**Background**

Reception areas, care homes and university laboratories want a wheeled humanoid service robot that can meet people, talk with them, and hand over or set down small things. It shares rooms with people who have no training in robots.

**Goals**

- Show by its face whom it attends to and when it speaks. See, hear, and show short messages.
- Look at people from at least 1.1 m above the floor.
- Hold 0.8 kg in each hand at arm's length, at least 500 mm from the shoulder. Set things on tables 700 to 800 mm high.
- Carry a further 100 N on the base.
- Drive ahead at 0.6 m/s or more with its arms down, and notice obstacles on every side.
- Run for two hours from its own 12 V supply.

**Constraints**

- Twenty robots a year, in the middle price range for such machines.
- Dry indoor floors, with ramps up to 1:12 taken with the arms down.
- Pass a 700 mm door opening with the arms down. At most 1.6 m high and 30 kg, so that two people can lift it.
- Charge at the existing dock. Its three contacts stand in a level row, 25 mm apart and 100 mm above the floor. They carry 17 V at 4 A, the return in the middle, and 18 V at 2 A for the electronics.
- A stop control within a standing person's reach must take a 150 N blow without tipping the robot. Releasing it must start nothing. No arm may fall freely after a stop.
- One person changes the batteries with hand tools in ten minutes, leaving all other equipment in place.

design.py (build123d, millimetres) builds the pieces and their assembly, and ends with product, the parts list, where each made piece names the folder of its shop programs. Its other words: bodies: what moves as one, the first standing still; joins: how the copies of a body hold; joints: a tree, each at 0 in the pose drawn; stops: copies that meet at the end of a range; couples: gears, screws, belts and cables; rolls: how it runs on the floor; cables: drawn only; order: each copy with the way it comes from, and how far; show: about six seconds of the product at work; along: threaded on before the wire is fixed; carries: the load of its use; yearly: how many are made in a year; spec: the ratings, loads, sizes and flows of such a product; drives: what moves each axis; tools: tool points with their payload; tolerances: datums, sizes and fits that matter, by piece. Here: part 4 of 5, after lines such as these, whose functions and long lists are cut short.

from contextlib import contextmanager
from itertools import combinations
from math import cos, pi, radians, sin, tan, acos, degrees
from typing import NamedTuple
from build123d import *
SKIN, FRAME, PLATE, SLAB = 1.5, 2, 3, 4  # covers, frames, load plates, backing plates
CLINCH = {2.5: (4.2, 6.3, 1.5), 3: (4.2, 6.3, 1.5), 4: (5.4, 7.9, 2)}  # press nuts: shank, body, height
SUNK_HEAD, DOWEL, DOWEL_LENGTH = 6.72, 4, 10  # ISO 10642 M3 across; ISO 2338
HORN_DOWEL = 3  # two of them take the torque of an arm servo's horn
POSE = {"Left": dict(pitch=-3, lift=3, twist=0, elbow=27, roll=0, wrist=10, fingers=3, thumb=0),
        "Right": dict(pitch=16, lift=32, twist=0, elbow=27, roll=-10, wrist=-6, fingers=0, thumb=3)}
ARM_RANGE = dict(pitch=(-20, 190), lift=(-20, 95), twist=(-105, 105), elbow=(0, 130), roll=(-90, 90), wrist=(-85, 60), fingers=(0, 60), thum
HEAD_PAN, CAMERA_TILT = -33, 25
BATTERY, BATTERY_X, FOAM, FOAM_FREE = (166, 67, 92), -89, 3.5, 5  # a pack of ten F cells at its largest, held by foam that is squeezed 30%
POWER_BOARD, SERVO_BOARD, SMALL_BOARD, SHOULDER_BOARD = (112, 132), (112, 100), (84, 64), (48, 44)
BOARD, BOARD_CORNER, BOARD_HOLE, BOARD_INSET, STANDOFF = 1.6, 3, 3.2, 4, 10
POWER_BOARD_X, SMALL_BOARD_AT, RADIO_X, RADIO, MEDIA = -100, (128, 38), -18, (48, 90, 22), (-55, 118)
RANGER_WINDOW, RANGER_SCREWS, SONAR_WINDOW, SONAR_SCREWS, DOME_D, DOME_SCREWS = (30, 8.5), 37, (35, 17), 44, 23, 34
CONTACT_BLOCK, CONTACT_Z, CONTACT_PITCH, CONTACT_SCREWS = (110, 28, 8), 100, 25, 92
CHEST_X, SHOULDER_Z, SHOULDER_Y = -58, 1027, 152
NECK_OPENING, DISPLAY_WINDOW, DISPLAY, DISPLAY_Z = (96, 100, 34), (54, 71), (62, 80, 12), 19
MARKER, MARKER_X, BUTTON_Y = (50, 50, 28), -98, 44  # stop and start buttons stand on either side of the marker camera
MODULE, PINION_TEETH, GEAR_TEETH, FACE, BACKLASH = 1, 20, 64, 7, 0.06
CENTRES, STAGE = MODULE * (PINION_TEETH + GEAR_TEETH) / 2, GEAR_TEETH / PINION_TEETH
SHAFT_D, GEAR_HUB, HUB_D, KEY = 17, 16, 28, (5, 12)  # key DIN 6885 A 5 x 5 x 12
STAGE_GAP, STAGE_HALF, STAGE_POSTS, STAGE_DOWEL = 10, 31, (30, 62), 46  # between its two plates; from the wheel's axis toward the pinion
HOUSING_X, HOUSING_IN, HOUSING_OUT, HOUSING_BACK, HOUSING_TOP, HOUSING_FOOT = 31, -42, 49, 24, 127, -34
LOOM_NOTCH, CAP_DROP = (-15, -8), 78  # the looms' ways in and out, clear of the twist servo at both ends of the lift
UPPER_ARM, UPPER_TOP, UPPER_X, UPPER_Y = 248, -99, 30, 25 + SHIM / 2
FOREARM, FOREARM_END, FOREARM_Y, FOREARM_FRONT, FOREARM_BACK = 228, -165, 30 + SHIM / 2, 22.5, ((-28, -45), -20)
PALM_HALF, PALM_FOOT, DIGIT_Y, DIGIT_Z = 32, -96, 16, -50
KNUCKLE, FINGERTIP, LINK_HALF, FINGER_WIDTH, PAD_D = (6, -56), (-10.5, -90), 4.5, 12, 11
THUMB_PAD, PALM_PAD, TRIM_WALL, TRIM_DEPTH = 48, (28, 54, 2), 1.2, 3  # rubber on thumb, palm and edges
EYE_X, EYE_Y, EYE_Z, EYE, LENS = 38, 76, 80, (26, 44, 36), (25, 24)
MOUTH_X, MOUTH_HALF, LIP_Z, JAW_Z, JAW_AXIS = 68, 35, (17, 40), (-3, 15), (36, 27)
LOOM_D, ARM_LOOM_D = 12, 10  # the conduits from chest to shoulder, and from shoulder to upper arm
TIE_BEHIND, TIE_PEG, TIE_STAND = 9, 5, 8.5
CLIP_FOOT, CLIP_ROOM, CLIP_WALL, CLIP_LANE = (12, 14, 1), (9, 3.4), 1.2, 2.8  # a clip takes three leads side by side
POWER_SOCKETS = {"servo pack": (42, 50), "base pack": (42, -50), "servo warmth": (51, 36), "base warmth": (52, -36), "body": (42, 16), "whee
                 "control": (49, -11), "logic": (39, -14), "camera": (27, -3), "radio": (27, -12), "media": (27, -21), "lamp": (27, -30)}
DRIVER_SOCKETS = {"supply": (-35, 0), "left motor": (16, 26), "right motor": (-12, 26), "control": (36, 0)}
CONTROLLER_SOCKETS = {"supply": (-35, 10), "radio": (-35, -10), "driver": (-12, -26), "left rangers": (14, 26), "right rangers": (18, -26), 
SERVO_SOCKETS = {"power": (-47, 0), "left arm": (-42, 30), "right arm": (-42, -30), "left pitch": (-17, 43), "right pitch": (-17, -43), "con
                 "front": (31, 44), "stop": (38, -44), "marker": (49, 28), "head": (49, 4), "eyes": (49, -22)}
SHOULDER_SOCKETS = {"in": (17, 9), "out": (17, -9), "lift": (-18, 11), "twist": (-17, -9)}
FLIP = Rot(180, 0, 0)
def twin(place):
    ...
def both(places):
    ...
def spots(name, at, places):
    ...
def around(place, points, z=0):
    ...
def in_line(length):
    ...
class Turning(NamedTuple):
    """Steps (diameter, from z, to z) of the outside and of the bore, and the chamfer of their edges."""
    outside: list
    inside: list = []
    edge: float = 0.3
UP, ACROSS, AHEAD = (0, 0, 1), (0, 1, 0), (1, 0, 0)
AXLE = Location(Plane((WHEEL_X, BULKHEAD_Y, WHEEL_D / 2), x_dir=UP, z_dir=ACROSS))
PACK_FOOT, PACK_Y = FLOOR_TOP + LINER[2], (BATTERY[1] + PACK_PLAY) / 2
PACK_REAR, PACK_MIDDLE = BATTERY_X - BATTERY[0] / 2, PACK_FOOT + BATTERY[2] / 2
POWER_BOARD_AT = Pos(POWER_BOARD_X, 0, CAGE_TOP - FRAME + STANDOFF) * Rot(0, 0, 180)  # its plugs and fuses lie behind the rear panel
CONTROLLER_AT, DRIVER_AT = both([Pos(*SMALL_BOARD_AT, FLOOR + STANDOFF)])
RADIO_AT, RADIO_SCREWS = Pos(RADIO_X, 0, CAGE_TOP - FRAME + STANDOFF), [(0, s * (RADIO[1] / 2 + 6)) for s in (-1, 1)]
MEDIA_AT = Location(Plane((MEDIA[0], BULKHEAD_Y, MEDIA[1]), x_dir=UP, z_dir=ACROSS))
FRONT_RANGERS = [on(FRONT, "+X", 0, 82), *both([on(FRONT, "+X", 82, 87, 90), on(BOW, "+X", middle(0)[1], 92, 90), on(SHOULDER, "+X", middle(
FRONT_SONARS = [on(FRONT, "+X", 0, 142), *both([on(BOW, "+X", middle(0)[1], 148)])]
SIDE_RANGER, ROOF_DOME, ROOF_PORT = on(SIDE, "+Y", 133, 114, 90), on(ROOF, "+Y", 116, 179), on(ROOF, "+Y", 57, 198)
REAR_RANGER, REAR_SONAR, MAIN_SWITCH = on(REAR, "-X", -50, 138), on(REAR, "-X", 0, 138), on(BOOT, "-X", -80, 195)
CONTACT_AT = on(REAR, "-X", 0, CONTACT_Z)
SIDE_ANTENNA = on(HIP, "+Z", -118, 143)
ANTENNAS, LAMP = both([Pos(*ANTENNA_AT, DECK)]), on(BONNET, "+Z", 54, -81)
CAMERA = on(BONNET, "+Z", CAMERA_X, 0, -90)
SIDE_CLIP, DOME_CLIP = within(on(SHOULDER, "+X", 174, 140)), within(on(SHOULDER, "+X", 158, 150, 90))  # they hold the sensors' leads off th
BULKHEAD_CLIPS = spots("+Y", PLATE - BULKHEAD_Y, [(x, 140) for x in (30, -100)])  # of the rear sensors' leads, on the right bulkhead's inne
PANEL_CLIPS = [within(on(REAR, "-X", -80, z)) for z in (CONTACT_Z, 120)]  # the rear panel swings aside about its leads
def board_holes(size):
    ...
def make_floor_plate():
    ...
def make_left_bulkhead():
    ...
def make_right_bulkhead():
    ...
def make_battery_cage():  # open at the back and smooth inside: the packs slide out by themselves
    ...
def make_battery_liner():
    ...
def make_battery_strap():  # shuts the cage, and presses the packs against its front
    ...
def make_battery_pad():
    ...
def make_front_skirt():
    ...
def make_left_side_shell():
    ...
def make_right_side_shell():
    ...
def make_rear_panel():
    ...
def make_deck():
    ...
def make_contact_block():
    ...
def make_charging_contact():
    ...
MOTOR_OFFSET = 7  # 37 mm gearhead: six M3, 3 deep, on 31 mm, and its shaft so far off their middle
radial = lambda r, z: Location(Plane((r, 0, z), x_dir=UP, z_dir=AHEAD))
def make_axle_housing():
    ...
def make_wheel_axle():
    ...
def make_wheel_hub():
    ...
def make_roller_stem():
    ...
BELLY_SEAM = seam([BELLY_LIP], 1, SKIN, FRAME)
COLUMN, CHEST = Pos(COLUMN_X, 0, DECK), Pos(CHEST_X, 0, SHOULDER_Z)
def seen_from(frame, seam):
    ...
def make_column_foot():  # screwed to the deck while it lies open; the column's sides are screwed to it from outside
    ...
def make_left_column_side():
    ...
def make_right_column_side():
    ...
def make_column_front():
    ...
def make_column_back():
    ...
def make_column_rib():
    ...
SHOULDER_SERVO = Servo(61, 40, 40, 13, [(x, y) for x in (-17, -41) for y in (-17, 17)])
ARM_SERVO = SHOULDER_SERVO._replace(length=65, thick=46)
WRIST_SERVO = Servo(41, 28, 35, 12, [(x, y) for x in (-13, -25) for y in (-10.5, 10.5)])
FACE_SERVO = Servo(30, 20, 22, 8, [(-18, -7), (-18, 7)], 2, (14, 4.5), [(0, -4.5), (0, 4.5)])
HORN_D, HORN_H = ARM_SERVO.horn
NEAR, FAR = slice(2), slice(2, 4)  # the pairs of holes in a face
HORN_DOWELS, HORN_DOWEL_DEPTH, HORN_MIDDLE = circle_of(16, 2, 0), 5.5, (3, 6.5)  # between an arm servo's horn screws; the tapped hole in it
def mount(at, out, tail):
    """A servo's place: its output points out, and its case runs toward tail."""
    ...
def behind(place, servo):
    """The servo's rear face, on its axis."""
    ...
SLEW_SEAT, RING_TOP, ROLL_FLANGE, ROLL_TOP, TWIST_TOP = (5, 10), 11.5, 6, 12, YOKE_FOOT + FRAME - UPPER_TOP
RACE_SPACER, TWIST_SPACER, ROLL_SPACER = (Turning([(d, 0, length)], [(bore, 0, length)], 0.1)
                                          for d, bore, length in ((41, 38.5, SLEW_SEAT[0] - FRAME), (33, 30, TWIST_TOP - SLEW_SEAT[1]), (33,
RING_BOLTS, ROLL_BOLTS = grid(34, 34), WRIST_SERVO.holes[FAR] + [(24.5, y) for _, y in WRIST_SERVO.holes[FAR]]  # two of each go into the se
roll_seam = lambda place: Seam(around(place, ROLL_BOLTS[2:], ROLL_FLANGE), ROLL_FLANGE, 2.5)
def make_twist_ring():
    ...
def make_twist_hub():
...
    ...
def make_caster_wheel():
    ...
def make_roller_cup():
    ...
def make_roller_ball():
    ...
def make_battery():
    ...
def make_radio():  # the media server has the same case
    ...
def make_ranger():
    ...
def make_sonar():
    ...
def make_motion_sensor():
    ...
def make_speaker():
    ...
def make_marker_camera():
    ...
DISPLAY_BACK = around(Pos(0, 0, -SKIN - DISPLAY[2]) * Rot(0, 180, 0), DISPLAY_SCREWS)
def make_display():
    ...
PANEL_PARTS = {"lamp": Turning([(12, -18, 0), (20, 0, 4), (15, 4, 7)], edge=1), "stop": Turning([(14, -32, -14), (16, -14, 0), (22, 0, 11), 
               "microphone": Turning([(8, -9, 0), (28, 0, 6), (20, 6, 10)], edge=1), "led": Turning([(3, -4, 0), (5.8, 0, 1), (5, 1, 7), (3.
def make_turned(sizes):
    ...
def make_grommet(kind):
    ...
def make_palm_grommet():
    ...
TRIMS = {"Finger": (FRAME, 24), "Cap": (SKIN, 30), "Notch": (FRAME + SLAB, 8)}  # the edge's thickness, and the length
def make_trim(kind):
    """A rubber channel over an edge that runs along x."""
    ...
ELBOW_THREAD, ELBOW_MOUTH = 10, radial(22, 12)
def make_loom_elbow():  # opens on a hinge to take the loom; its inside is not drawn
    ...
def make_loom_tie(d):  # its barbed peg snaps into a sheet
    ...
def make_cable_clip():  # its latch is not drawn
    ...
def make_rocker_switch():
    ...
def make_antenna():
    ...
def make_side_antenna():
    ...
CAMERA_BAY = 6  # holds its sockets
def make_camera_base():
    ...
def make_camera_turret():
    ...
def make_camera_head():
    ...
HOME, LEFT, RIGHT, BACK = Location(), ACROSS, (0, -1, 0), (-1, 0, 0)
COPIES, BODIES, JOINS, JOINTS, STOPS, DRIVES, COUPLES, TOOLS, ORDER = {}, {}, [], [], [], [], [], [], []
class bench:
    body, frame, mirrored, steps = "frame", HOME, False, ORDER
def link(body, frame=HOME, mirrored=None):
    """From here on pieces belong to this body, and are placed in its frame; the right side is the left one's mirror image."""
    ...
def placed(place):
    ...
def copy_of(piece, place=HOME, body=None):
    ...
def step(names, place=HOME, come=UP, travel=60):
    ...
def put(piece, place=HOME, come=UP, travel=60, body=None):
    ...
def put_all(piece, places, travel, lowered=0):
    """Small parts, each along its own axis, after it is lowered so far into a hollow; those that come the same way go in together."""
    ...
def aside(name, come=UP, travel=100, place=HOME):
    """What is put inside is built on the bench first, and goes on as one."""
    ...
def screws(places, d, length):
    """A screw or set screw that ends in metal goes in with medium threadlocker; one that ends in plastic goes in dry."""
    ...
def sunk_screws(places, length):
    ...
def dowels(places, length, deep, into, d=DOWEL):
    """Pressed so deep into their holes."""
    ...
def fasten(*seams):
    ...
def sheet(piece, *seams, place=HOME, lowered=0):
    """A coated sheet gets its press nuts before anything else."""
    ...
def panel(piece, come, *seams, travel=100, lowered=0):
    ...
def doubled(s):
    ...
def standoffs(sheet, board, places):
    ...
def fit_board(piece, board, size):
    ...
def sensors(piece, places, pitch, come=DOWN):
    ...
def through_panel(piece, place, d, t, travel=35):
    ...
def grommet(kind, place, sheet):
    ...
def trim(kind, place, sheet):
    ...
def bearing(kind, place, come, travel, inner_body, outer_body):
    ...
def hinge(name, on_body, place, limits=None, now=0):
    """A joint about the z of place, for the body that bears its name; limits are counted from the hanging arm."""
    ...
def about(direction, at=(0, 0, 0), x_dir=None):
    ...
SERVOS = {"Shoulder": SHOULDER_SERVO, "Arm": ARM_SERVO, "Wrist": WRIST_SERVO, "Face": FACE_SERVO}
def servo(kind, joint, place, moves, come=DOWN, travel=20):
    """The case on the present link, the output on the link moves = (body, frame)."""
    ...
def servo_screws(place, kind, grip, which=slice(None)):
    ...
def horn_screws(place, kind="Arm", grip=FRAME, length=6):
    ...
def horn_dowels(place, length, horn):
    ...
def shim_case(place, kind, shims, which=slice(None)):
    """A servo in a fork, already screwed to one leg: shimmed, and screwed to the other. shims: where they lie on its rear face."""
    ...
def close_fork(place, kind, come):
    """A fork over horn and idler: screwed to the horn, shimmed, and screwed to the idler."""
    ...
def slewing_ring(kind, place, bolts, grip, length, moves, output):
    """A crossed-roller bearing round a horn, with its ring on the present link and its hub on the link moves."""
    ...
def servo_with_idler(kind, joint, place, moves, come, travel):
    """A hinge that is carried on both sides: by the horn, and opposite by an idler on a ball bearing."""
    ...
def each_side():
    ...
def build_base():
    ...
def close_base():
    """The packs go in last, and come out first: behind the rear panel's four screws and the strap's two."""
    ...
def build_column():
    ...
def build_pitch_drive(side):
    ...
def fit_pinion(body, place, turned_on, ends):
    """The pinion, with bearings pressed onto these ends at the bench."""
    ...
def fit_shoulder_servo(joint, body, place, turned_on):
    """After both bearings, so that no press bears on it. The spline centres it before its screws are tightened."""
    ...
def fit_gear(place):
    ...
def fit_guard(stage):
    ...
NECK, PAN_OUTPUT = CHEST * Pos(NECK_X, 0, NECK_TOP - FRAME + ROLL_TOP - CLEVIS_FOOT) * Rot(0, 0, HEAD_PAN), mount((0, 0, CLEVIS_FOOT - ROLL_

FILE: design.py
def build_chest():
    link("frame", CHEST)
    panel("Chest floor", UP, doubled(CHEST_SIDE_SEAM))
    for side in each_side():
        build_pitch_drive(side)
    with aside("cross plate", BACK):
        standoffs(put("Cross plate"), SERVO_BOARD_AT, board_holes(SERVO_BOARD))
    fasten(doubled(CROSS_SEAM))
    fit_board("Servo board", SERVO_BOARD_AT, SERVO_BOARD)
    hinge("neck pan", "frame", PAN_SERVO, (-60, 60), HEAD_PAN)
    with aside("neck bracket"):
        sheet("Neck bracket", roll_seam(PAN_SERVO))
        servo("Wrist", "neck pan", PAN_SERVO, ("neck pan", NECK, PAN_OUTPUT), DOWN, 45)
        servo_screws(PAN_SERVO, "Wrist", FRAME, NEAR)
        slewing_ring("Roll", PAN_SERVO, ROLL_BOLTS, ROLL_FLANGE, 10, ("neck pan", NECK), PAN_OUTPUT)
    fasten(doubled(NECK_SEAM))
    for side in each_side():
        with aside(f"{side} chest side", LEFT):
            sheet(f"{side} chest side", CHEST_FRONT_SEAM, CHEST_BACK_SEAM)
            for place in POST_PLACES:
                put("Loom post", place)
                screws([place * FLIP * Pos(0, 0, SKIN)], 4, 10)
            through_panel("Loom elbow", LOOM_AT, 20, SKIN, 12)
        fasten(CHEST_SIDE_SEAM)
    with aside("chest front", AHEAD, 280):
        front = put("Chest front")
        sensors("Sonar", CHEST_SONARS, SONAR_SCREWS)
        sensors("Speaker", [SPEAKER], SPEAKER_SCREWS)
        through_panel("Talk button", CHEST_BUTTON, 12, SKIN, 22)
        through_panel("Stop button", STOP_BUTTON, 16, SKIN)
        through_panel("Start button", START_BUTTON, 12, SKIN)
        JOINS.append([put("Status light", CHEST_LED * Pos(0, 0, -SKIN - 1), DOWN, 12), front, "glue"])
        with aside("display", DOWN, 15, DISPLAY_AT):
            sheet("Display strap", DISPLAY_SEAM, place=DISPLAY_AT)
            put("Display", DISPLAY_AT)
            screws([DISPLAY_AT * p * Pos(0, 0, SKIN) for p in DISPLAY_BACK], 3, 6)
        fasten(DISPLAY_SEAM)
    fasten(doubled(CHEST_FRONT_SEAM), doubled(seen_from(CHEST.inverse() * COLUMN, BELLY_SEAM)))
    sensors("Marker camera", [MARKER_AT], MARKER_SCREWS, [(0, 0, -3), (-90, 0, 0)])
    put("Chest back", HOME, BACK, 100)
    fasten(doubled(CHEST_BACK_SEAM))


def arm_frames(pose):
    f = {"pitch": CHEST * Pos(0, SHOULDER_Y, 0) * Rot(0, -pose["pitch"], 0)}
    f["lift"] = f["pitch"] * Rot(pose["lift"], 0, 0)
    f["twist"] = f["lift"] * Rot(0, 0, pose["twist"])
    f["elbow"] = f["twist"] * Pos(0, 0, -UPPER_ARM) * Rot(0, -pose["elbow"], 0)
    f["roll"] = f["elbow"] * Pos(0, 0, -FOREARM) * Rot(0, 0, pose["roll"])
    f["wrist"] = f["roll"] * Rot(pose["wrist"], 0, 0)
    f["fingers"] = f["wrist"] * Pos(0, DIGIT_Y, DIGIT_Z) * Rot(pose["fingers"], 0, 0)
    f["thumb"] = f["wrist"] * Pos(0, -DIGIT_Y, DIGIT_Z) * Rot(0, 0, 180) * Rot(pose["thumb"], 0, 0)
    return f


ELBOW_HORN, ROLL_OUTPUT = Pos(0, 0, UPPER_ARM) * ELBOW_SERVO, Pos(0, 0, FOREARM) * ROLL_SERVO
ROLL_SERVOS = dict(zip(POSE, both([ROLL_SERVO])))  # both forearms are alike


def build_arm(side):
    pose = POSE[side]
    part = {joint: (f"{side.lower()} {joint}", frame) for joint, frame in arm_frames(pose).items()}
    name = lambda joint: part[joint][0]
    for joint, parent, axis in (("lift", "pitch", AHEAD), ("twist", "lift", UP), ("elbow", "twist", RIGHT), ("roll", "elbow", UP), ("wrist", "roll", AHEAD), ("fingers", "wrist", AHEAD), ("thumb", "wrist", AHEAD)):
        link(*part[joint])
        hinge(name(joint), name(parent), about(axis), ARM_RANGE[joint], pose[joint])

    link(*part["pitch"])
    with aside(name("pitch") + " housing", LEFT, 60):
        housing = put(f"{side} shoulder housing")
        with aside(name("pitch") + " plate", UP, 160):
            sheet("Housing plate", BACKING_SEAM, place=BACKING_AT)
        fasten(BACKING_SEAM)
        trim("Notch", about(DOWN, (TRIMS["Notch"][1] / 2 - BACKING_HALF, HOUSING_IN + TRIMS["Notch"][0] / 2, LOOM_NOTCH[1]), AHEAD), housing)
        grommet("Wrist", TWIST_LEAD, housing)
    screws([p * Pos(0, 0, SLAB) for p in FLANGE_SCREWS], 4, 12)
    JOINS.extend([tie, housing, "snap"] for tie in step([copy_of(piece, place) for piece, place in zip(("Loom tie", "Arm loom tie"), LOOM_TIES)], HOME, [(3.5, 0, 0), (0, 90, 0)]))
    turning, turned_on = LIFT_AXIS * Rot(0, 0, pose["lift"]), LIFT_SERVO * Rot(0, 0, 180 / PINION_TEETH - STAGE * pose["lift"])
    hinge(name("lift") + " pinion", name("pitch"), LIFT_SERVO)
    with aside(name("lift") + " stage", UP, 150):
        fit_guard(LIFT_STAGE)
        pinion = fit_pinion(name("lift") + " pinion", LIFT_SERVO, turned_on, [FLIP, HOME])
        fit_shoulder_servo(name("lift"), name("lift") + " pinion", LIFT_SERVO, turned_on)
        put_all("Stage spacer", around(LIFT_STAGE * FLIP, STAGE_SCREWS, -STAGE_GAP), 5)
        with aside(name("lift") + " gear plate", AHEAD, 20):
            plate = sheet("Gear plate", seen_from(LIFT_STAGE, GEAR_PLATE_SEAM), place=LIFT_STAGE)
            dowels(around(LIFT_STAGE, STAGE_DOWELS), GUARD_TOP + PLATE, PLATE, plate)
            _, outside = bearing("F6703", turning * Pos(0, 0, LIFT_SEAT) * FLIP, UP, 10, name("lift"), name("pitch"))
            JOINS.append([outside, plate, "press"])
        sunk_screws([LIFT_STAGE * p for p in GEAR_PLATE_SCREWS], 20)
    fasten(seen_from(LIFT_STAGE, GEAR_PLATE_SEAM))
    with aside(name("lift") + " wheel", DOWN, 70):
        link(name("lift"), bench.frame)
        gear = fit_gear(turning * Pos(0, 0, LIFT_BASE - GEAR_AT) * FLIP)
    COUPLES.append({"follows": name("lift") + " pinion", "drive": name("lift"), "ratio": -STAGE, "between": [pinion, gear]})
    with aside(name("lift") + " shaft", BACK, 70):
        link(name("lift"), bench.frame)
        dowels([turning * p for p in LIFT_DOWELS], DOWEL_LENGTH, DOWEL_LENGTH - FRAME, put("Lift shaft", turning))
        put("Key", turning * radial(SHAFT_D / 2 - KEY_DEPTH, LIFT_KEY), UP, 6)
    for end in (turning, turning * FLIP):
        _, outside = bearing("F6703", end * Pos(0, 0, LIFT_SEAT), UP, 10, name("lift"), name("pitch"))
        JOINS.append([outside, housing, "press"])
        put("Shim ring", end * Pos(0, 0, LIFT_END - 1), UP, 5, name("lift"))
    put(f"{side} gear cover", HOME, DOWN, 55)
    put_all("Tapping screw", COVER_SCREWS, 9)
    with aside(f"{side} shoulder cap"):
        cap = sheet(f"{side} shoulder cap", CAP_SEAM)
        standoffs(cap, SHOULDER_BOARD_AT, board_holes(SHOULDER_BOARD))
        fit_board("Shoulder board", SHOULDER_BOARD_AT, SHOULDER_BOARD)
        a, b = CAP_SKIRT.corners[2:]
        trim("Cap", about(DOWN, (a + b) / 2 - CAP_SKIRT.plane.z_dir * SKIN / 2, b - a), cap)
    fasten(CAP_SEAM)

    link(*part["lift"])
    with aside(f"{side} arm", [(FRAME + 0.5, 0, 0), (0, 0, -70)]):
        build_forearm(part, ROLL_SERVOS[side], build_upper_arm(side, part))
        build_hand(part)
    screws(CHEEK_SCREWS[:2], 4, 10)
    panel("Yoke cheek", BACK, CHEEK_SEAM, travel=60)
    screws(CHEEK_SCREWS[2:], 4, 10)
    fasten(CHEEK_SEAM)


def build_upper_arm(side, part):
    """Gives the elbow's horn."""
    name = lambda joint: part[joint][0]
    sheet("Shoulder yoke", RING_SEAM)
    horn = servo("Arm", name("twist"), TWIST_SERVO, part["twist"])
    servo_screws(TWIST_SERVO, "Arm", FRAME, FAR)
    link(*part["twist"])
    horn_dowels(TWIST_SERVO, 20, horn)
    link(*part["lift"])
    slewing_ring("Twist", TWIST_SERVO, RING_BOLTS, RING_TOP, 16, part["twist"], TWIST_SERVO)
    link(*part["twist"])
    with aside(name("twist") + " spine", DOWN, 20):
        sheet("Upper arm spine", SPINE_SEAM)
        panel("Twist plate", AHEAD, TWIST_SEAM, travel=65)
        fasten(TWIST_SEAM)
    horn_screws(TWIST_SERVO, "Arm", TWIST_TOP - HORN_H + FRAME + PLATE, 20)
    with aside(name("twist") + " channel", AHEAD, 60):
        grommet("Arm", UPPER_LOOM, sheet(f"{side} upper arm channel", COLLAR_SEAM))
    fasten(COLLAR_SEAM, SPINE_SEAM)
    horn = servo_with_idler("Arm", name("elbow"), ELBOW_SERVO, (*part["elbow"], ELBOW_HORN), DOWN, 80)
    servo_screws(ELBOW_SERVO, "Arm", FRAME)
    shim_case(ELBOW_SERVO, "Arm", around(HOME, ARM_SERVO.holes[FAR]))
    return horn


def build_forearm(part, roll_servo, horn):
    name = lambda joint: part[joint][0]
    link(*part["elbow"])
    with aside(name("elbow") + " forearm", DOWN, 60):
        grommet("Wrist", FOREARM_LOOM, sheet("Forearm frame", roll_seam(roll_servo), WEB_SEAM, CUFF_SEAM, lowered=130))
        servo("Wrist", name("roll"), roll_servo, (*part["roll"], ROLL_OUTPUT), [(0, 0, -9), (60, 0, 0)])
        servo_screws(roll_servo, "Wrist", FRAME, NEAR)
        slewing_ring("Roll", roll_servo, ROLL_BOLTS, ROLL_FLANGE, 10, part["roll"], ROLL_OUTPUT)
        panel("Forearm cover", AHEAD, FACE_SEAM, travel=30)
        for place, come in zip(both([SIDE_PLATE_AT]), (LEFT, RIGHT)):
            put("Forearm side", place, come, 20)
        fasten(CUFF_SEAM, WEB_SEAM, FACE_SEAM)
    horn_dowels(ELBOW_HORN, 8, horn)
    screws([ELBOW_HORN * Pos(0, 0, HORN_H + FRAME)], HORN_MIDDLE[0], 6)
    close_fork(ELBOW_HORN, "Arm", AHEAD)

    link(*part["roll"])
    put("Servo cradle", HOME, DOWN, 20)
    horn_screws(ROLL_OUTPUT, "Wrist", ROLL_TOP - HORN_H + FRAME, 12)
    fit_bend_servo(name("wrist"), part["wrist"])


def build_hand(part):
    name = lambda joint: part[joint][0]
    link(*part["wrist"])
    digits, horn = ("fingers", "thumb"), mount((CASE_X, 0, 0), AHEAD, DOWN)
    with aside(name("wrist") + " hand", DOWN, 45):
        palm = sheet("Palm front", PALM_SEAM)
        put("Servo clevis", HOME, UP, 20)
        fasten(PALM_SEAM)
        grommet("Palm", PALM_LEAD, palm)
        for digit, place, turn in zip(digits, DIGIT_SERVOS, (0, 180)):
            servo_with_idler("Wrist", name(digit), place, (*part[digit], Rot(0, 0, turn) * horn), BACK, 50)
            servo_screws(place, "Wrist", FRAME, FAR)
        put("Palm back", HOME, BACK, 20)
        for place in DIGIT_SERVOS:
            servo_screws(behind(place, WRIST_SERVO), "Wrist", FRAME, FAR)
        cover = panel("Palm cover", DOWN, PALM_COVER_SEAM, travel=70, lowered=70)
        fasten(PALM_COVER_SEAM)
        JOINS.append([put("Palm pad", Pos(0, 0, PALM_FOOT) * FLIP, UP, 10), cover, "glue"])
        for digit, turn in zip(digits, (0, 180)):
            link(*part[digit])
            build_digit(name(digit), digit == "fingers")
            close_fork(Rot(0, 0, turn) * horn, "Wrist", LEFT)
    close_fork(BEND_SERVO, "Wrist", LEFT)
    TOOLS.append({"on": palm, "at": list(placed(Pos(0, 0, DIGIT_Z + sum(p[1] for p in (KNUCKLE, FINGERTIP)) / 2)).position), "payload_kg": 0.8})


def fit_bend_servo(joint, moves, turn=HOME):
    servo_with_idler("Wrist", joint, turn * BEND_SERVO, moves, DOWN, 30)
    servo_screws(turn * BEND_SERVO, "Wrist", FRAME, NEAR)
    shim_case(turn * BEND_SERVO, "Wrist", [Pos(*WRIST_SERVO.holes[3]) * Rot(0, 0, -90)], FAR)


def build_digit(name, two_fingers):
    """Two links on horn and idler, tied by posts; the fingers have a short plate inside each link, the thumb one wide pad. Rubber covers each link's gripping edge."""
    flat = lambda x: Pos(x, 0, 0) * Rot(0, 0, 90)
    pin = lambda at, x, s: about((s, 0, 0), (s * x, *at))
    outside, knuckle, tip = HORN_X + FRAME, Vector(0, *KNUCKLE), Vector(0, *FINGERTIP)

    def fit_link(s):
        x, inward = s * (HORN_X + FRAME / 2), (tip - knuckle).cross(Vector(AHEAD)).normalized()
        trim("Finger", about(inward, (knuckle + tip) / 2 + inward * LINK_HALF + (x, 0, 0), tip - knuckle), put("Finger link", flat(x), (0, -s, 0), 10))

    with aside(name, DOWN, 70):
        if two_fingers:
            put("Knuckle post", pin(KNUCKLE, -BRIDGE / 2, 1))
        else:
            fit_link(-1)
            *_, post = put_all("Thumb post", [pin(at, -HORN_X, 1) for at in (KNUCKLE, FINGERTIP)], 10)
            JOINS.append([put("Thumb pad", pin(FINGERTIP, -THUMB_PAD / 2, 1), UP, 55), post, "press"])  # stretched on, so that it does not roll
            fit_link(1)
        for s in (1, -1):
            if two_fingers:
                put("Finger plate", flat(s * (BRIDGE + FRAME) / 2), (0, -s, 0), 10)
                for at in (KNUCKLE, FINGERTIP):
                    post = put("Finger spacer", pin(at, HORN_X - FINGER_WIDTH, s), UP, 10)
                    JOINS.append([put("Finger pad", pin(at, HORN_X - FINGER_WIDTH + 0.5, s), UP, 15), post, "press"])
                fit_link(s)
            screws([pin(at, outside, s) for at in (KNUCKLE, FINGERTIP)], 2.5, 20 if two_fingers else 6)
            if two_fingers:
                put("Nut M2.5", pin(FINGERTIP, BRIDGE / 2, s) * FLIP, UP, 5)


def build_head():
    link("neck pan", NECK)
    put("Neck clevis", NECK_TURN)
    horn_screws(PAN_OUTPUT, "Wrist", ROLL_TOP - HORN_H + FRAME, 12)
    hinge("neck tilt", "neck pan", about(RIGHT), (-25, 25))
    hinge("jaw", "neck tilt", about(LEFT, (JAW_AXIS[0], 0, JAW_AXIS[1])), (0, 20))
    hinge("eye tilt", "neck tilt", about(RIGHT, EYE_AXIS.position), (-25, 25))
    link("neck tilt", NECK)
    with aside("head", UP, 50):
        put("Servo cradle", NECK_TURN)
        with aside("mouth", UP, 40):
            sheet("Upper lip", LIP_SEAM)
            with aside("jaw", DOWN, 30):
                servo("Face", "jaw", JAW_SERVO, ("jaw", NECK))
                link("jaw", NECK)
                put("Jaw", HOME, DOWN, 40)
                horn_screws(JAW_SERVO, "Face", SKIN, 5)
            servo_screws(behind(JAW_SERVO, FACE_SERVO), "Face", SKIN)
            put("Mouth bracket")
            fasten(LIP_SEAM)
        with aside("head post"):
            grommet("Head", HEAD_LOOM, sheet("Head post", HEAD_SEAM, CROWN_SEAM))
        fasten(HEAD_SEAM)
        fit_bend_servo("neck tilt", ("neck pan", NECK), NECK_TURN)
        servo("Face", "eye tilt", GAZE_SERVO, ("eye tilt", NECK), UP, 30)
        servo_screws(behind(GAZE_SERVO, FACE_SERVO), "Face", PLATE)
        link("eye tilt", NECK)
        put("Eye bar", EYE_AXIS, [(0, 2, 0), (50, 0, 0)])
        horn_screws(GAZE_SERVO, "Face", SKIN, 5)
        for eye, centre, place in zip(("left eye", "right eye"), both([EYE_AXIS * Pos(0, EYE_Y, 0)]), both([EYE_AXIS * EYE_SERVO])):
            link("eye tilt", NECK)
            hinge(eye, "eye tilt", centre, (-25, 25))
            servo("Face", eye, place, (eye, NECK))
            servo_screws(place, "Face", SKIN)
            link(eye, NECK)
            put("Eye carrier", centre, DOWN, 20)
            horn_screws(place, "Face", EYE_ROOF, 6)
            put("Eye camera", centre, BACK, 45)
            put_all("Tapping screw", [centre * p for p in spots("-X", -EYE[0] / 2 - BOARD, in_line(CAMERA_BOARD_SCREWS))], 9)
        link("neck tilt", NECK)
        with aside("crown"):
            sheet("Crown", doubled(EAR_SEAM))
            for place in MICROPHONES:
                through_panel("Microphone", place, 8, SKIN, 12)
        fasten(CROWN_SEAM)
        panel("Mask", AHEAD, doubled(LOBE_SEAM))
        for place, come in zip(both([EAR_AT]), (LEFT, RIGHT)):
            put("Ear", place, come, 20)
        fasten(doubled(EAR_SEAM), doubled(LOBE_SEAM))
    link("neck pan", NECK)
    close_fork(NECK_TURN * BEND_SERVO, "Wrist", BACK)


build_base()
build_column()
build_chest()
for arm in each_side():
    build_arm(arm)
build_head()
close_base()


# ---------------------------------------------------------------- cables: each leaves its sockets straight, and runs round the corners of its way
FRAME_LINK, CHEST_LINK, CABLES = ("frame", HOME), ("frame", CHEST), []


def port(place, on_link=None):
    """A socket, whose z points out along its cable."""
    body, frame = on_link or (bench.body, bench.frame)
    return body, Plane(twin(frame * place) if bench.mirrored else frame * place)


def via(on_link, *at):
    return port(Pos(*at), on_link)

def lead(d, start, straight, corners, end):
    """straight: how far it runs out of each socket. A plain corner lies on the present link."""
    stations = [start, (start[0], start[1].offset(straight[0])), *[c if len(c) == 2 else via(None, *c) for c in corners], (end[0], end[1].offset(straight[1])), end]
    points = [plane.origin for _, plane in stations]
    legs = [b - a for a, b in zip(points, points[1:])]
    ways = [leg.normalized() for leg in legs]
    turns = [0, *[radians(a.get_angle(b)) / 2 for a, b in zip(ways, ways[1:])], 0]
    through = [(start[0], points[0], ways[0])]
    for k in [k for k, turn in enumerate(turns) if turn > 0.001]:
        radius = min(6 * d, *[legs[j].length / (tan(turns[j]) + tan(turns[j + 1])) for j in (k - 1, k)])
        before, after, back = ways[k - 1], ways[k], radius * tan(turns[k])
        crest = [(points[k] + (after - before).normalized() * (radius / cos(turns[k]) - radius), (before + after).normalized())] * (turns[k] > 0.4)
        arc = [(points[k] - before * back, before), *crest, (points[k] + after * back, after)]
        through += [(stations[k][0], p, v) for p, v in arc if min((p - through[-1][1]).length, (p - points[-1]).length) > d / 2]
    through.append((end[0], points[-1], ways[-1]))
    CABLES.append({"d": d, "finish": "black rubber", "through": [[body, list(p), list(v)] for body, p, v in through]})


def tie(grommet_at):
    """A tie round a loom, just inside its grommet: a pull on the loop ends there, and not at the plug."""
    ORDER.append({"put": [copy_of("Cable tie", grommet_at * Pos(0, 0, -TIE_BEHIND))], "in_place": "tied"})


def socket(board, sockets):
    return lambda name, x=0, y=0: port(board * Pos(*sockets[name], BOARD) * Pos(x, y), FRAME_LINK)


def clipped(place, before, after, lane=0):
    """The two corners between which a lead runs straight through a clip."""
    return [port(place * Pos(x, lane * CLIP_LANE, CLIP_FOOT[2] + CLIP_ROOM[1] / 2)) for x in (before, after)]


def back_of(place, depth, x=0, y=0):
    return port(place * Pos(x, y, -depth) * FLIP)


def bus(place, kind, k, on_link=None, rearward=False):
    """One of a servo's two bus sockets; the cable leaves by the tail or by the rear face."""
    case = SERVOS[kind]
    bay = place * Pos(case.nose - case.length + BUS_BAY / 2, (k - 1.5) * case.width / 4, BUS_BAY / 2 - case.thick)
    return port(bay * about(DOWN if rearward else BACK) * Pos(0, 0, -BUS_BAY / 2), on_link)


power, driver, controller = socket(POWER_BOARD_AT, POWER_SOCKETS), socket(DRIVER_AT, DRIVER_SOCKETS), socket(CONTROLLER_AT, CONTROLLER_SOCKETS)
servo_board = socket(CHEST * SERVO_BOARD_AT, SERVO_SOCKETS)
radio = lambda x, y: port(RADIO_AT * Pos(x, y, RADIO[2]), FRAME_LINK)
radio_front = lambda y: port(RADIO_AT * about(AHEAD, (RADIO[0] / 2, y, RADIO[2] / 2)), FRAME_LINK)
media = lambda y: port(MEDIA_AT * about(AHEAD, (RADIO[0] / 2, y, RADIO[2] / 2)), FRAME_LINK)
ranger, sonar = lambda place, k: back_of(place, 14, 12 * k - 18), lambda place, k: back_of(place, 13, 12 * k - 18)
ranger_top = lambda place, y=0: port(place * about(AHEAD, (RANGER_WINDOW[0] / 2, y, -10)))
pack = lambda y: port(about(BACK, (PACK_REAR, y, PACK_FOOT + BATTERY[2] - 6)))
encoder = lambda stage, s: port(stage * about((0, s, 0), (ENCODER_HEAD[0][0] + 2, s * ENCODER_HEAD[1], GUARD_TOP + ENCODER_HEAD[2] / 2)))

for side in each_side():
    pitch, lift, twist, elbow, roll, wrist = [(f"{side.lower()} {joint}", frame) for joint, frame in arm_frames(POSE[side]).items()][:6]
    link(*CHEST_LINK)
    lead(7, port(SERVO_BOARD_AT * Pos(*SERVO_SOCKETS["left arm"], BOARD)), (44, 33), [(-80, 73, -37), (20, 52, -36)], back_of(LOOM_AT, ELBOW_THREAD))  # the arm's supply and bus
    lead(4, port(SERVO_BOARD_AT * Pos(*SERVO_SOCKETS["left pitch"], BOARD)), (28, 20), [(-95, 66, 30), (-40, 66, 60), (-25, 66, 125)], bus(PITCH_SERVO, "Shoulder", 1))  # pitch servo
    lead(2, encoder(PITCH_STAGE, 1), (22, 12), [(35, 9, 70), (36, 46, 69), (23, 68, 93)], bus(PITCH_SERVO, "Shoulder", 2))  # pitch encoder
    link(*twist)
    tie(UPPER_LOOM)
    link(*pitch)
    shoulder = lambda name: (bench.body, Plane(placed(SHOULDER_BOARD_AT) * Pos(*SHOULDER_SOCKETS[name], BOARD)))
    mouth, loom_in, loom_out, loom_end = LOOM_AT * ELBOW_MOUTH, *[at * radial(0, TIE_STAND) for at in LOOM_TIES], UPPER_LOOM * Pos(0, 0, -TIE_BEHIND)
    lead(LOOM_D, port(mouth, CHEST_LINK), (70, 34), [via(CHEST_LINK, 0, 96, -100)], port(loom_in * FLIP))  # the loom from the chest
    # The loom round the shoulder is 290 long, and needs 250 at the far ends of lift and twist. Its tightest bend, at the top of the lift, is 3.6 diameters.
    # Each lead of the Shoulder board has a loop beside the lift servo: cap and board lift 60, for plugs and fuses
    if side == "Left":
        lead(ARM_LOOM_D, port(loom_out), (68, 67), [via(lift, -78, 104, -65)], port(loom_end, twist))  # left loom, round the shoulder
        lead(5, port(loom_in), (78, 28), [(9, -35, 92), (13, -35, 56), (-20, -23, 54), (-17, -24, 77)], shoulder("in"))  # the loom's cores, up to the board
        lead(5, shoulder("out"), (12, 13), [(3, -23, 16), (-42, -23, 27), (-15, -23, 52), (14, -33, 45), (-4, -25, 8)], port(loom_out * FLIP))  # and down from it
        lead(4, shoulder("lift"), (21, 21), [(0, 27, 91), (11, 25, 59), (-19, 24, 59), (-19, 23, 102)], bus(LIFT_SERVO, "Shoulder", 1))  # lift servo
        lead(4, shoulder("twist"), (15, 20), [(21, 12, 86), (25, -16, 90), (-12, -14, 102), (-50, -14, 101), (-52, -8, 20), via(lift, -72, 4, -10)],
             bus(TWIST_SERVO, "Arm", 1, lift))  # twist servo
    if side == "Right":
        lead(ARM_LOOM_D, port(loom_out), (10, 97), [(-23, 40, 4), via(lift, 34, 110, -76)], port(loom_end, twist))  # right loom, round the shoulder
        lead(5, port(loom_in), (12, 53), [(5, -32, 50), (8, -35, 90), (-23, -29, 92), (-24, -23, 59)], shoulder("in"))  # the loom's cores, up to the board
        lead(5, shoulder("out"), (32, 12), [(-2, -30, 66), (18, -21, 29), (-29, -24, 19), (-23, -25, 59), (6, -25, 49), (3, -36, 17)], port(loom_out * FLIP))  # and down from it
        lead(4, shoulder("lift"), (19, 20), [(10, 28, 90), (6, 25, 60), (-17, 23, 55), (-19, 24, 101)], bus(LIFT_SERVO, "Shoulder", 1))  # lift servo
        lead(4, shoulder("twist"), (20, 20), [(-2, 28, 90), (19, 26, 96), (21, -10, 96), (-12, -14, 102), (-50, -14, 101), (-52, -8, 20), via(lift, -72, 4, -10)],
             bus(TWIST_SERVO, "Arm", 1, lift))  # twist servo
    lead(2, encoder(LIFT_STAGE, 1), (17, 14), [(1, 30, 60), (-10, 26, 93)], bus(LIFT_SERVO, "Shoulder", 2))  # lift encoder
    link(*twist)
    lead(4, port(loom_end * FLIP * Pos(2.5, 0)), (15, 19), [], bus(ELBOW_SERVO, "Arm", 1))  # elbow servo
    # the forearm's lead, flat, with a loop for the elbow; it branches at each servo, so that a plug bears one servo only
    lead(2.5, port(loom_end * FLIP * Pos(-2.5, 0)), (11, 3),
         [(-22, -7, -175), (-24, -8, -254), via(elbow, -18, -8, -27), via(elbow, 7, -13, -83), via(elbow, 9, 5, -59), via(elbow, 7, 19, -42), via(elbow, -9, 4, -54), via(elbow, -9, 2, -60)], bus(ROLL_SERVOS[side],
         "Wrist", 1, elbow, True))
    # wrist servo, by a loop round the wrist
    lead(5, bus(ROLL_SERVOS[side], "Wrist", 2, elbow, True), (14, 18),
         [via(elbow, -8, 0, -108), via(elbow, -44, 0, -107), via(elbow, -36, 0, -159), via(elbow, -51, 24, -198), via(roll, -15, 52, 30), via(roll, -11, 16, 37)],
         bus(BEND_SERVO, "Wrist", 1, roll))
    # fingers servo: flat, through the palm
    lead(2.5, bus(BEND_SERVO, "Wrist", 2, roll), (6, 12),
         [via(roll, 15, -19, 64), via(roll, -2, -20, -14), via(wrist, 0, 0, -15), via(wrist, 0, 0, -31), via(wrist, -8, 0, -88)],
         bus(DIGIT_SERVOS[0], "Wrist", 1, wrist))
    lead(2.5, bus(DIGIT_SERVOS[0], "Wrist", 2, wrist), (48, 12), [], bus(DIGIT_SERVOS[1], "Wrist", 1, wrist))  # thumb servo

# Column and chest
link(*FRAME_LINK)
lead(7, power("body"), (49, 82), [(-66, -7, 204), (-66, -8, 260), (-90, 0, 918), (-142, -8, 960)], servo_board("power"))  # the servos' supply
lead(5, power("control"), (41, 38), [(-69, 8, 211), (-68, 8, 260), (-91, 9, 918), (-157, 9, 985)], servo_board("control"))  # stop circuit and logic supply
lead(3, radio(0, 0), (18, 29), [(-50, -6, 210), (-54, -12, 255), (-94, -11, 923), (-164, -34, 997)], servo_board("data"))  # serial line
lead(5, media(0), (58, 20), [(-54, 30, 194), (-55, 11, 216), (-60, -6, 295), (-87, -9, 920), (-172, -39, 989)], servo_board("media"))  # video and sound
link(*CHEST_LINK)
lead(4, servo_board("stop"), (30, 20), [], back_of(STOP_BUTTON, 32))  # stop button, and on from it, under the marker camera, to the start button
lead(2, back_of(STOP_BUTTON, 32, -4), (12, 26), [(-112, 0, 122)], back_of(START_BUTTON, 18, -4))
lead(3, servo_board("marker"), (23, 3), [], back_of(MARKER_AT, SKIN + MARKER[2]))  # marker camera
lead(4, servo_board("front"), (33, 5), [(-75, 19, 92)], back_of(DISPLAY_AT, SKIN + DISPLAY[2], 0, 10))  # display, and the loom of the front
lead(2, back_of(DISPLAY_AT, SKIN + DISPLAY[2], -22, 20), (12, 4), [], back_of(CHEST_LED, SKIN + 5))  # status light
lead(2.5, back_of(DISPLAY_AT, SKIN + DISPLAY[2], 15, 20), (9, 8), [], sonar(CHEST_SONARS[0], 2))  # upper sonar
lead(2.5, back_of(DISPLAY_AT, SKIN + DISPLAY[2], -22, -35), (4, 4), [(35, -5, -116)], sonar(CHEST_SONARS[1], 1))  # lower sonar
lead(2, back_of(DISPLAY_AT, SKIN + DISPLAY[2], 0, -35), (4, 12), [], back_of(CHEST_BUTTON, 18))  # talk button
lead(2, back_of(DISPLAY_AT, SKIN + DISPLAY[2], 22, -35), (6, 3), [], back_of(SPEAKER, 15))  # loudspeaker
lead(4, servo_board("head"), (75, 60), [], bus(PAN_SERVO, "Wrist", 1))  # neck pan servo

# Head
pan, tilt, gaze, left_eye, right_eye = [(body, NECK) for body in ("neck pan", "neck tilt", "eye tilt", "left eye", "right eye")]
eye_back = lambda y, on_link, z=0: port(EYE_AXIS * about(BACK, (-EYE[0] / 2 - BOARD, y, z)), on_link)
link(*tilt)
# neck tilt servo
lead(2.5, bus(PAN_SERVO, "Wrist", 2, CHEST_LINK), (13, 16),
     [via(CHEST_LINK, -9, 15, 143), via(pan, -48, -7, -20), (-43, -12, 37)],
     bus(NECK_TURN * BEND_SERVO, "Wrist", 2))
lead(2, bus(NECK_TURN * BEND_SERVO, "Wrist", 1), (14, 10), [(62, 10, 28)], bus(JAW_SERVO, "Face", 1))  # jaw servo
lead(2, bus(JAW_SERVO, "Face", 2), (11, 3), [(65, 9, 25), (35, -14, 24), (28, -21, 59), (3, -16, 71)], bus(GAZE_SERVO, "Face", 1))  # eye tilt servo
lead(2, bus(GAZE_SERVO, "Face", 2), (6, 3), [(3, -13, 110), via(gaze, 13, -30, 123)], bus(twin(EYE_AXIS * EYE_SERVO), "Face", 1, gaze))  # right eye servo
lead(2, bus(twin(EYE_AXIS * EYE_SERVO), "Face", 2, gaze), (3, 109), [], bus(EYE_AXIS * EYE_SERVO, "Face", 2, gaze))  # left eye servo
# left camera, and the loom of cameras and microphones
lead(4, servo_board("eyes"), (53, 3),
     [via(CHEST_LINK, -67, 5, 139), via(CHEST_LINK, -20, 23, 156), via(pan, -58, 8, -9), (-53, 8, 69), (-32, -1, 108), (-18, 2, 115), (-2, 43, 129), (-20, 81, 92)],
     eye_back(EYE_Y, left_eye))
lead(2.5, eye_back(EYE_Y, left_eye, -9), (3, 3), [(-36, 28, 72), (-36, -28, 76)], eye_back(-EYE_Y, right_eye))  # right camera
lead(2, eye_back(EYE_Y, left_eye, 9), (5, 5), [(7, 68, 130)], back_of(MICROPHONES[0], 9))  # left microphone
lead(2, eye_back(-EYE_Y, right_eye, 9), (5, 5), [(7, -68, 130)], back_of(MICROPHONES[1], 9))  # right microphone

# Base
link(*FRAME_LINK)
lead(5, pack(-50), (20, 41), [(-186, -50, 174), (-168, -50, 189)], power("servo pack"))  # right pack, flat twin
lead(5, pack(50), (16, 24), [(-188, 50, 172), (-164, 50, 193)], power("base pack"))  # left pack
lead(2, pack(-36), (8, 31), [(-181, -36, 179)], power("servo warmth"))  # their thermistors
lead(2, pack(36), (8, 30), [(-180, 36, 181)], power("base warmth"))
lead(2.5, back_of(CONTACT_AT, 10, CONTACT_PITCH), (11, 23),
     [(-184, -45, 97), *clipped(PANEL_CLIPS[0], -15, 19, 1), (-142, -128, 99), (-124, -95, 183), (-108, -50, 192)],
     power("dock", y=4))  # the dock's charge; the panel's leads have a loop in the right rear corner
lead(2.5, back_of(CONTACT_AT, 10), (11, 29), [(-185, -46, 103), *clipped(PANEL_CLIPS[0], -16, 20), (-144, -124, 105), (-127, -96, 185), (-110, -47, 197)], power("dock"))  # its return
lead(2.5, back_of(CONTACT_AT, 10, -CONTACT_PITCH), (11, 27),
     [(-184, 0, 109), (-187, -45, 108), *clipped(PANEL_CLIPS[0], -15, 19, -1), (-146, -123, 108), (-129, -98, 191), (-113, -45, 200)],
     power("dock", y=-4))  # its feed of the logic
lead(3, back_of(MAIN_SWITCH, 17), (23, 34), [(-138, -131, 148), (-119, -110, 202), (-110, -40, 203)], power("switch"))  # main switch
lead(5, power("wheels"), (43, 38), [(-59, 39, 207), (37, 19, 198)], driver("supply"))  # the wheels' supply, and the coil of their brake relay
lead(3, power("logic"), (26, 24), [(-60, 22, 196), (38, 28, 195)], controller("supply"))  # the controller's supply
lead(2.5, power("radio"), (22, 9), [(-57, -22, 202)], radio(-14, -30))  # radio
lead(2.5, power("media"), (24, 38), [(-91, 61, 191)], media(-20))  # media server
lead(4, media(20), (40, 17), [(-31, 60, 198)], radio(0, 30))  # its network
lead(2.5, power("camera"), (23, 10), [(-60, -21, 195), (20, -10, 198)], back_of(CAMERA, -CAMERA_BAY, 3))  # camera
lead(2, power("lamp"), (28, 7), [(-59, -44, 202)], back_of(LAMP, 18))  # lamp
lead(4, driver("left motor"), (23, 25), [], port(AXLE * radial(16 + MOTOR_OFFSET, -68)))  # left wheel motor and encoder
lead(4, driver("right motor"), (26, 25), [], port(twin(AXLE * radial(16 + MOTOR_OFFSET, -68))))  # right wheel motor and encoder
lead(4, controller("driver"), (35, 30), [], driver("control"))  # bridges and encoders
lead(3, controller("radio"), (24, 13), [], radio_front(12))  # serial line
lead(4, radio_front(0), (10, 3), [(97, 9, 187)], back_of(CAMERA, -CAMERA_BAY, -2))  # the camera's network
lead(2, radio_front(30), (9, 6), [], back_of(ANTENNAS[0], 8))  # left antenna
lead(2, radio_front(-24), (9, 6), [], back_of(ANTENNAS[1], 8))  # right antenna
lead(2, radio_front(-36), (12, 5), [(8, -60, 185), (-60, -91, 182)], back_of(twin(SIDE_ANTENNA), 8))  # long antenna
lead(3, controller("left rangers"), (31, 7), [], ranger(FRONT_RANGERS[0], 1))  # the left rangers' loom, from one to the next
lead(2, ranger(FRONT_RANGERS[0], 2), (7, 7), [], ranger(FRONT_RANGERS[1], 1))  # left front
lead(3, controller("right rangers"), (37, 7), [], ranger(FRONT_RANGERS[4], 1))  # the right rangers' loom
for side in each_side():  # by the wheels each lead leaves its sensor away from the tyre, and lies in a clip on the skirt
    lead(2, ranger(FRONT_RANGERS[1], 2), (5, 6), [], ranger(FRONT_RANGERS[2], 1))  # bow
    lead(2, ranger(FRONT_RANGERS[2], 2), (11, 6), [], port(FRONT_RANGERS[3] * about(ACROSS, (0, 6.5, -9))))  # corner
    lead(2, ranger_top(FRONT_RANGERS[3], -3), (7, 9), clipped(SIDE_CLIP, -10, 8), ranger_top(SIDE_RANGER))  # side
    lead(2, ranger_top(FRONT_RANGERS[3], 3), (6, 9), clipped(DOME_CLIP, -6, 8), port(ROOF_DOME * about(BACK, (-21, 0, -4))))  # motion sensor
lead(2, controller("right rangers", 7), (47, 10),
     [*clipped(BULKHEAD_CLIPS[0], 18, -20, 0.5), *clipped(BULKHEAD_CLIPS[1], 20, -30, 0.5), (-142, -116, 132), (-179, -115, 123), *clipped(PANEL_CLIPS[1], 13, -9, 0.5), (-182, -63, 127)],
     ranger(REAR_RANGER, 2))  # rear ranger
lead(2.5, controller("sonars"), (17, 7), [], sonar(FRONT_SONARS[1], 1))  # the sonars' bus
lead(2.5, sonar(FRONT_SONARS[1], 2), (6, 8), [], sonar(FRONT_SONARS[0], 2))  # middle sonar
lead(2.5, sonar(FRONT_SONARS[0], 1), (8, 6), [], sonar(FRONT_SONARS[2], 2))  # right sonar
lead(2.5, sonar(FRONT_SONARS[2], 1), (10, 14),
     [(120, -77, 146), *clipped(BULKHEAD_CLIPS[0], 20, -20, -0.5), *clipped(BULKHEAD_CLIPS[1], 20, -30, -0.5), (-141, -115, 139), (-177, -114, 128), *clipped(PANEL_CLIPS[1], 8, -9, -0.5), (-188, -32, 124)],
     sonar(REAR_SONAR, 2))  # rear sonar


def copies(piece, part):
    return [place * part for place in COPIES[piece]]


if __name__ == "__main__":
    assembly = Compound(children=[
        *copies("Floor plate", make_floor_plate()),  # Floor plate
        *copies("Press nut M3", make_press_nut(3)),  # Press nut M3
        *copies("Press nut M4", make_press_nut(4)),  # Press nut M4
        *copies("Standoff", make_ring(CLINCH[3][0], 3, 0, STANDOFF)),  # Standoff
        *copies("Caster plate", make_caster_plate()),  # Caster plate
        *copies("Caster fork", make_caster_fork()),  # Caster fork
        *copies("Caster wheel", make_caster_wheel()),  # Caster wheel
        *copies("Screw M4x8", make_screw(4, 8)),  # Screw M4x8
        *copies("Roller stem", make_roller_stem()),  # Roller stem
        *copies("Roller cup", make_roller_cup()),  # Roller cup
        *copies("Roller ball", make_roller_ball()),  # Roller ball
        *copies("Nut M6", make_nut(6)),  # Nut M6
        *copies("Battery", make_battery()),  # Battery
        *copies("Battery cage", make_battery_cage()),  # Battery cage
        *copies("Battery liner", make_battery_liner()),  # Battery liner
        *copies("Battery pad", make_battery_pad()),  # Battery pad
        *copies("Power board", make_power_board()),  # Power board
        *copies("Screw M3x6", make_screw(3, 6)),  # Screw M3x6
        *copies("Radio", make_radio()),  # Radio
        *copies("Battery strap", make_battery_strap()),  # Battery strap
        *copies("Media server", make_radio()),  # Media server
        *copies("Left bulkhead", make_left_bulkhead()),  # Left bulkhead
        *copies("Gearmotor", make_gearmotor()),  # Gearmotor
        *copies("Gearmotor shaft", make_gearmotor_shaft()),  # Gearmotor shaft
        *copies("Axle housing", make_axle_housing()),  # Axle housing
        *copies("Bearing 6800 inner", make_inner_ring("6800")),  # Bearing 6800 inner
        *copies("Bearing 6800 outer", make_outer_ring("6800")),  # Bearing 6800 outer
        *copies("Wheel axle", make_wheel_axle()),  # Wheel axle
        *copies("Screw M3x10", make_screw(3, 10)),  # Screw M3x10
        *copies("Set screw M4x4", make_set_screw(4)),  # Set screw M4x4
        *copies("Wheel hub", make_wheel_hub()),  # Wheel hub
        *copies("Set screw M4x6", make_set_screw(6)),  # Set screw M4x6
        *copies("Wheel rim", make_wheel_rim()),  # Wheel rim
        *copies("Tyre", make_tyre()),  # Tyre
        *copies("Screw M4x10", make_screw(4, 10)),  # Screw M4x10
        *copies("Right bulkhead", make_right_bulkhead()),  # Right bulkhead
        *copies("Controller board", make_controller_board()),  # Controller board
        *copies("Motor driver board", make_motor_driver_board()),  # Motor driver board
        *copies("Front skirt", make_front_skirt()),  # Front skirt
        *copies("Cable clip", make_cable_clip()),  # Cable clip
        *copies("Ranger", make_ranger()),  # Ranger
        *copies("Sonar", make_sonar()),  # Sonar
        *copies("Rear panel", make_rear_panel()),  # Rear panel
        *copies("Main switch", make_rocker_switch()),  # Main switch
        *copies("Contact block", make_contact_block()),  # Contact block
        *copies("Charging contact", make_charging_contact()),  # Charging contact
        *copies("Nut M5", make_nut(5)),  # Nut M5
        *copies("Screw M3x12", make_screw(3, 12)),  # Screw M3x12
        *copies("Left side shell", make_left_side_shell()),  # Left side shell
        *copies("Motion sensor", make_motion_sensor()),  # Motion sensor
        *copies("Right side shell", make_right_side_shell()),  # Right side shell
        *copies("Side antenna", make_side_antenna()),  # Side antenna
        *copies("Deck", make_deck()),  # Deck
        *copies("Deck grommet", make_grommet("Deck")),  # Deck grommet
        *copies("Camera grommet", make_grommet("Camera")),  # Camera grommet
        *copies("Antenna", make_antenna()),  # Antenna
        *copies("Lamp", make_turned(PANEL_PARTS["lamp"])),  # Lamp
        *copies("Nut M12", make_nut(12)),  # Nut M12
        *copies("Camera base", make_camera_base()),  # Camera base
        *copies("Camera turret", make_camera_turret()),  # Camera turret
        *copies("Camera head", make_camera_head()),  # Camera head
        *copies("Camera lens", make_turned(Turning([(22, 0, 1)]))),  # Camera lens
        *copies("Camera sensor", make_turned(Turning([(12, 0, 2.5)]))),  # Camera sensor
        *copies("Screw M4x6", make_screw(4, 6)),  # Screw M4x6
        *copies("Column foot", make_column_foot()),  # Column foot
        *copies("Left column side", make_left_column_side()),  # Left column side
        *copies("Column rib", make_column_rib()),  # Column rib
        *copies("Right column side", make_right_column_side()),  # Right column side
        *copies("Column front", make_column_front()),  # Column front
        *copies("Column back", make_column_back()),  # Column back
        *copies("Chest floor", make_chest_floor()),  # Chest floor
        *copies("Left shoulder wall", make_left_shoulder_wall()),  # Left shoulder wall
        *copies("Dowel 4x16", make_dowel(GUARD_TOP + PLATE)),  # Dowel 4x16
        *copies("Dowel 4x10", make_dowel(DOWEL_LENGTH)),  # Dowel 4x10
        *copies("Sunk screw M3x8", make_sunk_screw(8)),  # Sunk screw M3x8
        *copies("Pitch cartridge", make_pitch_cartridge()),  # Pitch cartridge
        *copies("Bearing 6803 inner", make_inner_ring("6803")),  # Bearing 6803 inner
        *copies("Bearing 6803 outer", make_outer_ring("6803")),  # Bearing 6803 outer
        *copies("Screw M3x8", make_screw(3, 8)),  # Screw M3x8
        *copies("Pitch shaft", make_pitch_shaft()),  # Pitch shaft
        *copies("Shoulder servo", make_servo_case(SHOULDER_SERVO)),  # Shoulder servo
        *copies("Shoulder servo output", make_servo_spline()),  # Shoulder servo output
        *copies("Screw M2.5x8", make_screw(2.5, 8)),  # Screw M2.5x8
        *copies("Shoulder pinion", make_shoulder_pinion()),  # Shoulder pinion
        *copies("Bearing F6701 inner", make_inner_ring("F6701")),  # Bearing F6701 inner
        *copies("Bearing F6701 outer", make_outer_ring("F6701")),  # Bearing F6701 outer
        *copies("Key", make_key()),  # Key
        *copies("Shoulder gear", make_shoulder_gear()),  # Shoulder gear
        *copies("Encoder ring", make_ring(ENCODER_RING[0], HUB_D + 0.05, 0, ENCODER_RING[1])),  # Encoder ring
        *copies("Encoder head", make_encoder_head()),  # Encoder head
        *copies("Stage spacer", make_ring(6, 3.2, 0, STAGE_GAP)),  # Stage spacer
        *copies("Screw M3x20", make_screw(3, 20)),  # Screw M3x20
        *copies("End washer", make_end_washer()),  # End washer
        *copies("Screw M5x12", make_screw(5, 12)),  # Screw M5x12
        *copies("Right shoulder wall", make_right_shoulder_wall()),  # Right shoulder wall
        *copies("Cross plate", make_cross_plate()),  # Cross plate
        *copies("Servo board", make_servo_board()),  # Servo board
        *copies("Neck bracket", make_neck_bracket()),  # Neck bracket
        *copies("Wrist servo", make_servo_case(WRIST_SERVO)),  # Wrist servo
        *copies("Wrist servo output", make_servo_horn(WRIST_SERVO)),  # Wrist servo output
        *copies("Screw M2.5x6", make_screw(2.5, 6)),  # Screw M2.5x6
        *copies("Roll ring", make_roll_ring()),  # Roll ring
        *copies("Roll hub", make_roll_hub()),  # Roll hub
        *copies("Race spacer", make_bearing_spacer(RACE_SPACER)),  # Race spacer
        *copies("Roll spacer", make_bearing_spacer(ROLL_SPACER)),  # Roll spacer
        *copies("Screw M2.5x12", make_screw(2.5, 12)),  # Screw M2.5x12
        *copies("Left chest side", make_left_chest_side()),  # Left chest side
        *copies("Loom post", make_loom_post()),  # Loom post
        *copies("Loom elbow", make_loom_elbow()),  # Loom elbow
        *copies("Nut M20", make_nut(20)),  # Nut M20
        *copies("Wall grommet", make_grommet("Wall")),  # Wall grommet
        *copies("Right chest side", make_right_chest_side()),  # Right chest side
        *copies("Chest front", make_chest_front()),  # Chest front
        *copies("Speaker", make_speaker()),  # Speaker
        *copies("Talk button", make_turned(PANEL_PARTS["lamp"])),  # Talk button
        *copies("Status light", make_turned(PANEL_PARTS["led"])),  # Status light
        *copies("Display strap", make_display_strap()),  # Display strap
        *copies("Display", make_display()),  # Display
        *copies("Marker camera", make_marker_camera()),  # Marker camera
        *copies("Chest back", make_chest_back()),  # Chest back
        *copies("Start button", make_turned(PANEL_PARTS["lamp"])),  # Start button
        *copies("Stop button", make_turned(PANEL_PARTS["stop"])),  # Stop button
        *copies("Nut M16", make_nut(16)),  # Nut M16
        *copies("Left shoulder housing", make_left_shoulder_housing()),  # Left shoulder housing
        *copies("Housing plate", make_housing_plate()),  # Housing plate
        *copies("Notch trim", make_trim("Notch")),  # Notch trim
        *copies("Loom tie", make_loom_tie(LOOM_D)),  # Loom tie
        *copies("Arm loom tie", make_loom_tie(ARM_LOOM_D)),  # Arm loom tie
        *copies("Screw M4x12", make_screw(4, 12)),  # Screw M4x12
        *copies("Gear guard", make_gear_guard()),  # Gear guard
        *copies("Gear plate", make_gear_plate()),  # Gear plate
        *copies("Sunk screw M3x20", make_sunk_screw(20)),  # Sunk screw M3x20
        *copies("Lift shaft", make_lift_shaft()),  # Lift shaft
        *copies("Bearing F6703 inner", make_inner_ring("F6703")),  # Bearing F6703 inner
        *copies("Bearing F6703 outer", make_outer_ring("F6703")),  # Bearing F6703 outer
        *copies("Shim ring", make_ring(19, SHAFT_D + 0.1, 0, 1)),  # Shim ring
        *copies("Left gear cover", make_left_gear_cover()),  # Left gear cover
        *copies("Left shoulder cap", make_left_shoulder_cap()),  # Left shoulder cap
        *copies("Shoulder board", make_shoulder_board()),  # Shoulder board
        *copies("Cap trim", make_trim("Cap")),  # Cap trim
        *copies("Shoulder yoke", make_shoulder_yoke()),  # Shoulder yoke
        *copies("Press nut M2.5", make_press_nut(2.5)),  # Press nut M2.5
        *copies("Arm servo", make_servo_case(ARM_SERVO)),  # Arm servo
        *copies("Arm servo output", make_servo_horn(ARM_SERVO)),  # Arm servo output
        *copies("Twist ring", make_twist_ring()),  # Twist ring
        *copies("Bearing RAU3005 inner", make_inner_ring("RAU3005")),  # Bearing RAU3005 inner
        *copies("Bearing RAU3005 outer", make_outer_ring("RAU3005")),  # Bearing RAU3005 outer
        *copies("Twist spacer", make_bearing_spacer(TWIST_SPACER)),  # Twist spacer

        *copies("Screw M2.5x16", make_screw(2.5, 16)),  # Screw M2.5x16
        *copies("Twist hub", make_twist_hub()),  # Twist hub
        *copies("Screw M2.5x10", make_screw(2.5, 10)),  # Screw M2.5x10
        *copies("Yoke cheek", make_yoke_cheek()),  # Yoke cheek
        *copies("Upper arm spine", make_upper_arm_spine()),  # Upper arm spine
        *copies("Arm grommet", make_grommet("Arm")),  # Arm grommet
        *copies("Twist plate", make_twist_plate()),  # Twist plate
        *copies("Screw M2.5x20", make_screw(2.5, 20)),  # Screw M2.5x20
        *copies("Left upper arm channel", make_left_upper_arm_channel()),  # Left upper arm channel
        *copies("Dowel 3x20", make_dowel(20, HORN_DOWEL)),  # Dowel 3x20
        *copies("Dowel 3x8", make_dowel(8, HORN_DOWEL)),  # Dowel 3x8
        *copies("Idler pin", make_idler_pin()),  # Idler pin
        *copies("Idler", make_idler()),  # Idler
        *copies("Bearing 685 inner", make_inner_ring("685")),  # Bearing 685 inner
        *copies("Bearing 685 outer", make_outer_ring("685")),  # Bearing 685 outer
        *copies("Case shim", make_case_shim()),  # Case shim
        *copies("Horn shim", make_horn_shim()),  # Horn shim
        *copies("Forearm frame", make_forearm_frame()),  # Forearm frame
        *copies("Wrist grommet", make_grommet("Wrist")),  # Wrist grommet
        *copies("Forearm cover", make_forearm_cover()),  # Forearm cover
        *copies("Forearm side", make_forearm_side()),  # Forearm side
        *copies("Servo cradle", make_servo_cradle()),  # Servo cradle
        *copies("Palm front", make_palm_front()),  # Palm front
        *copies("Servo clevis", make_servo_clevis()),  # Servo clevis
        *copies("Palm grommet", make_palm_grommet()),  # Palm grommet
        *copies("Palm back", make_palm_back()),  # Palm back
        *copies("Palm cover", make_palm_cover()),  # Palm cover
        *copies("Palm pad", make_palm_pad()),  # Palm pad
        *copies("Knuckle post", make_knuckle_post()),  # Knuckle post
        *copies("Finger plate", make_finger_plate()),  # Finger plate
        *copies("Finger spacer", make_finger_spacer()),  # Finger spacer
        *copies("Finger pad", make_ring(PAD_D, 4.5, 0, FINGER_WIDTH - 1)),  # Finger pad
        *copies("Finger link", make_finger_link()),  # Finger link
        *copies("Finger trim", make_trim("Finger")),  # Finger trim
        *copies("Nut M2.5", make_nut(2.5)),  # Nut M2.5
        *copies("Thumb post", make_thumb_post()),  # Thumb post
        *copies("Thumb pad", make_ring(PAD_D, 4.5, 0, THUMB_PAD)),  # Thumb pad
        *copies("Right shoulder housing", make_right_shoulder_housing()),  # Right shoulder housing
        *copies("Right gear cover", make_right_gear_cover()),  # Right gear cover
        *copies("Right shoulder cap", make_right_shoulder_cap()),  # Right shoulder cap
        *copies("Right upper arm channel", make_right_upper_arm_channel()),  # Right upper arm channel
        *copies("Neck clevis", make_neck_clevis()),  # Neck clevis
        *copies("Upper lip", make_upper_lip()),  # Upper lip
        *copies("Face servo", make_servo_case(FACE_SERVO)),  # Face servo
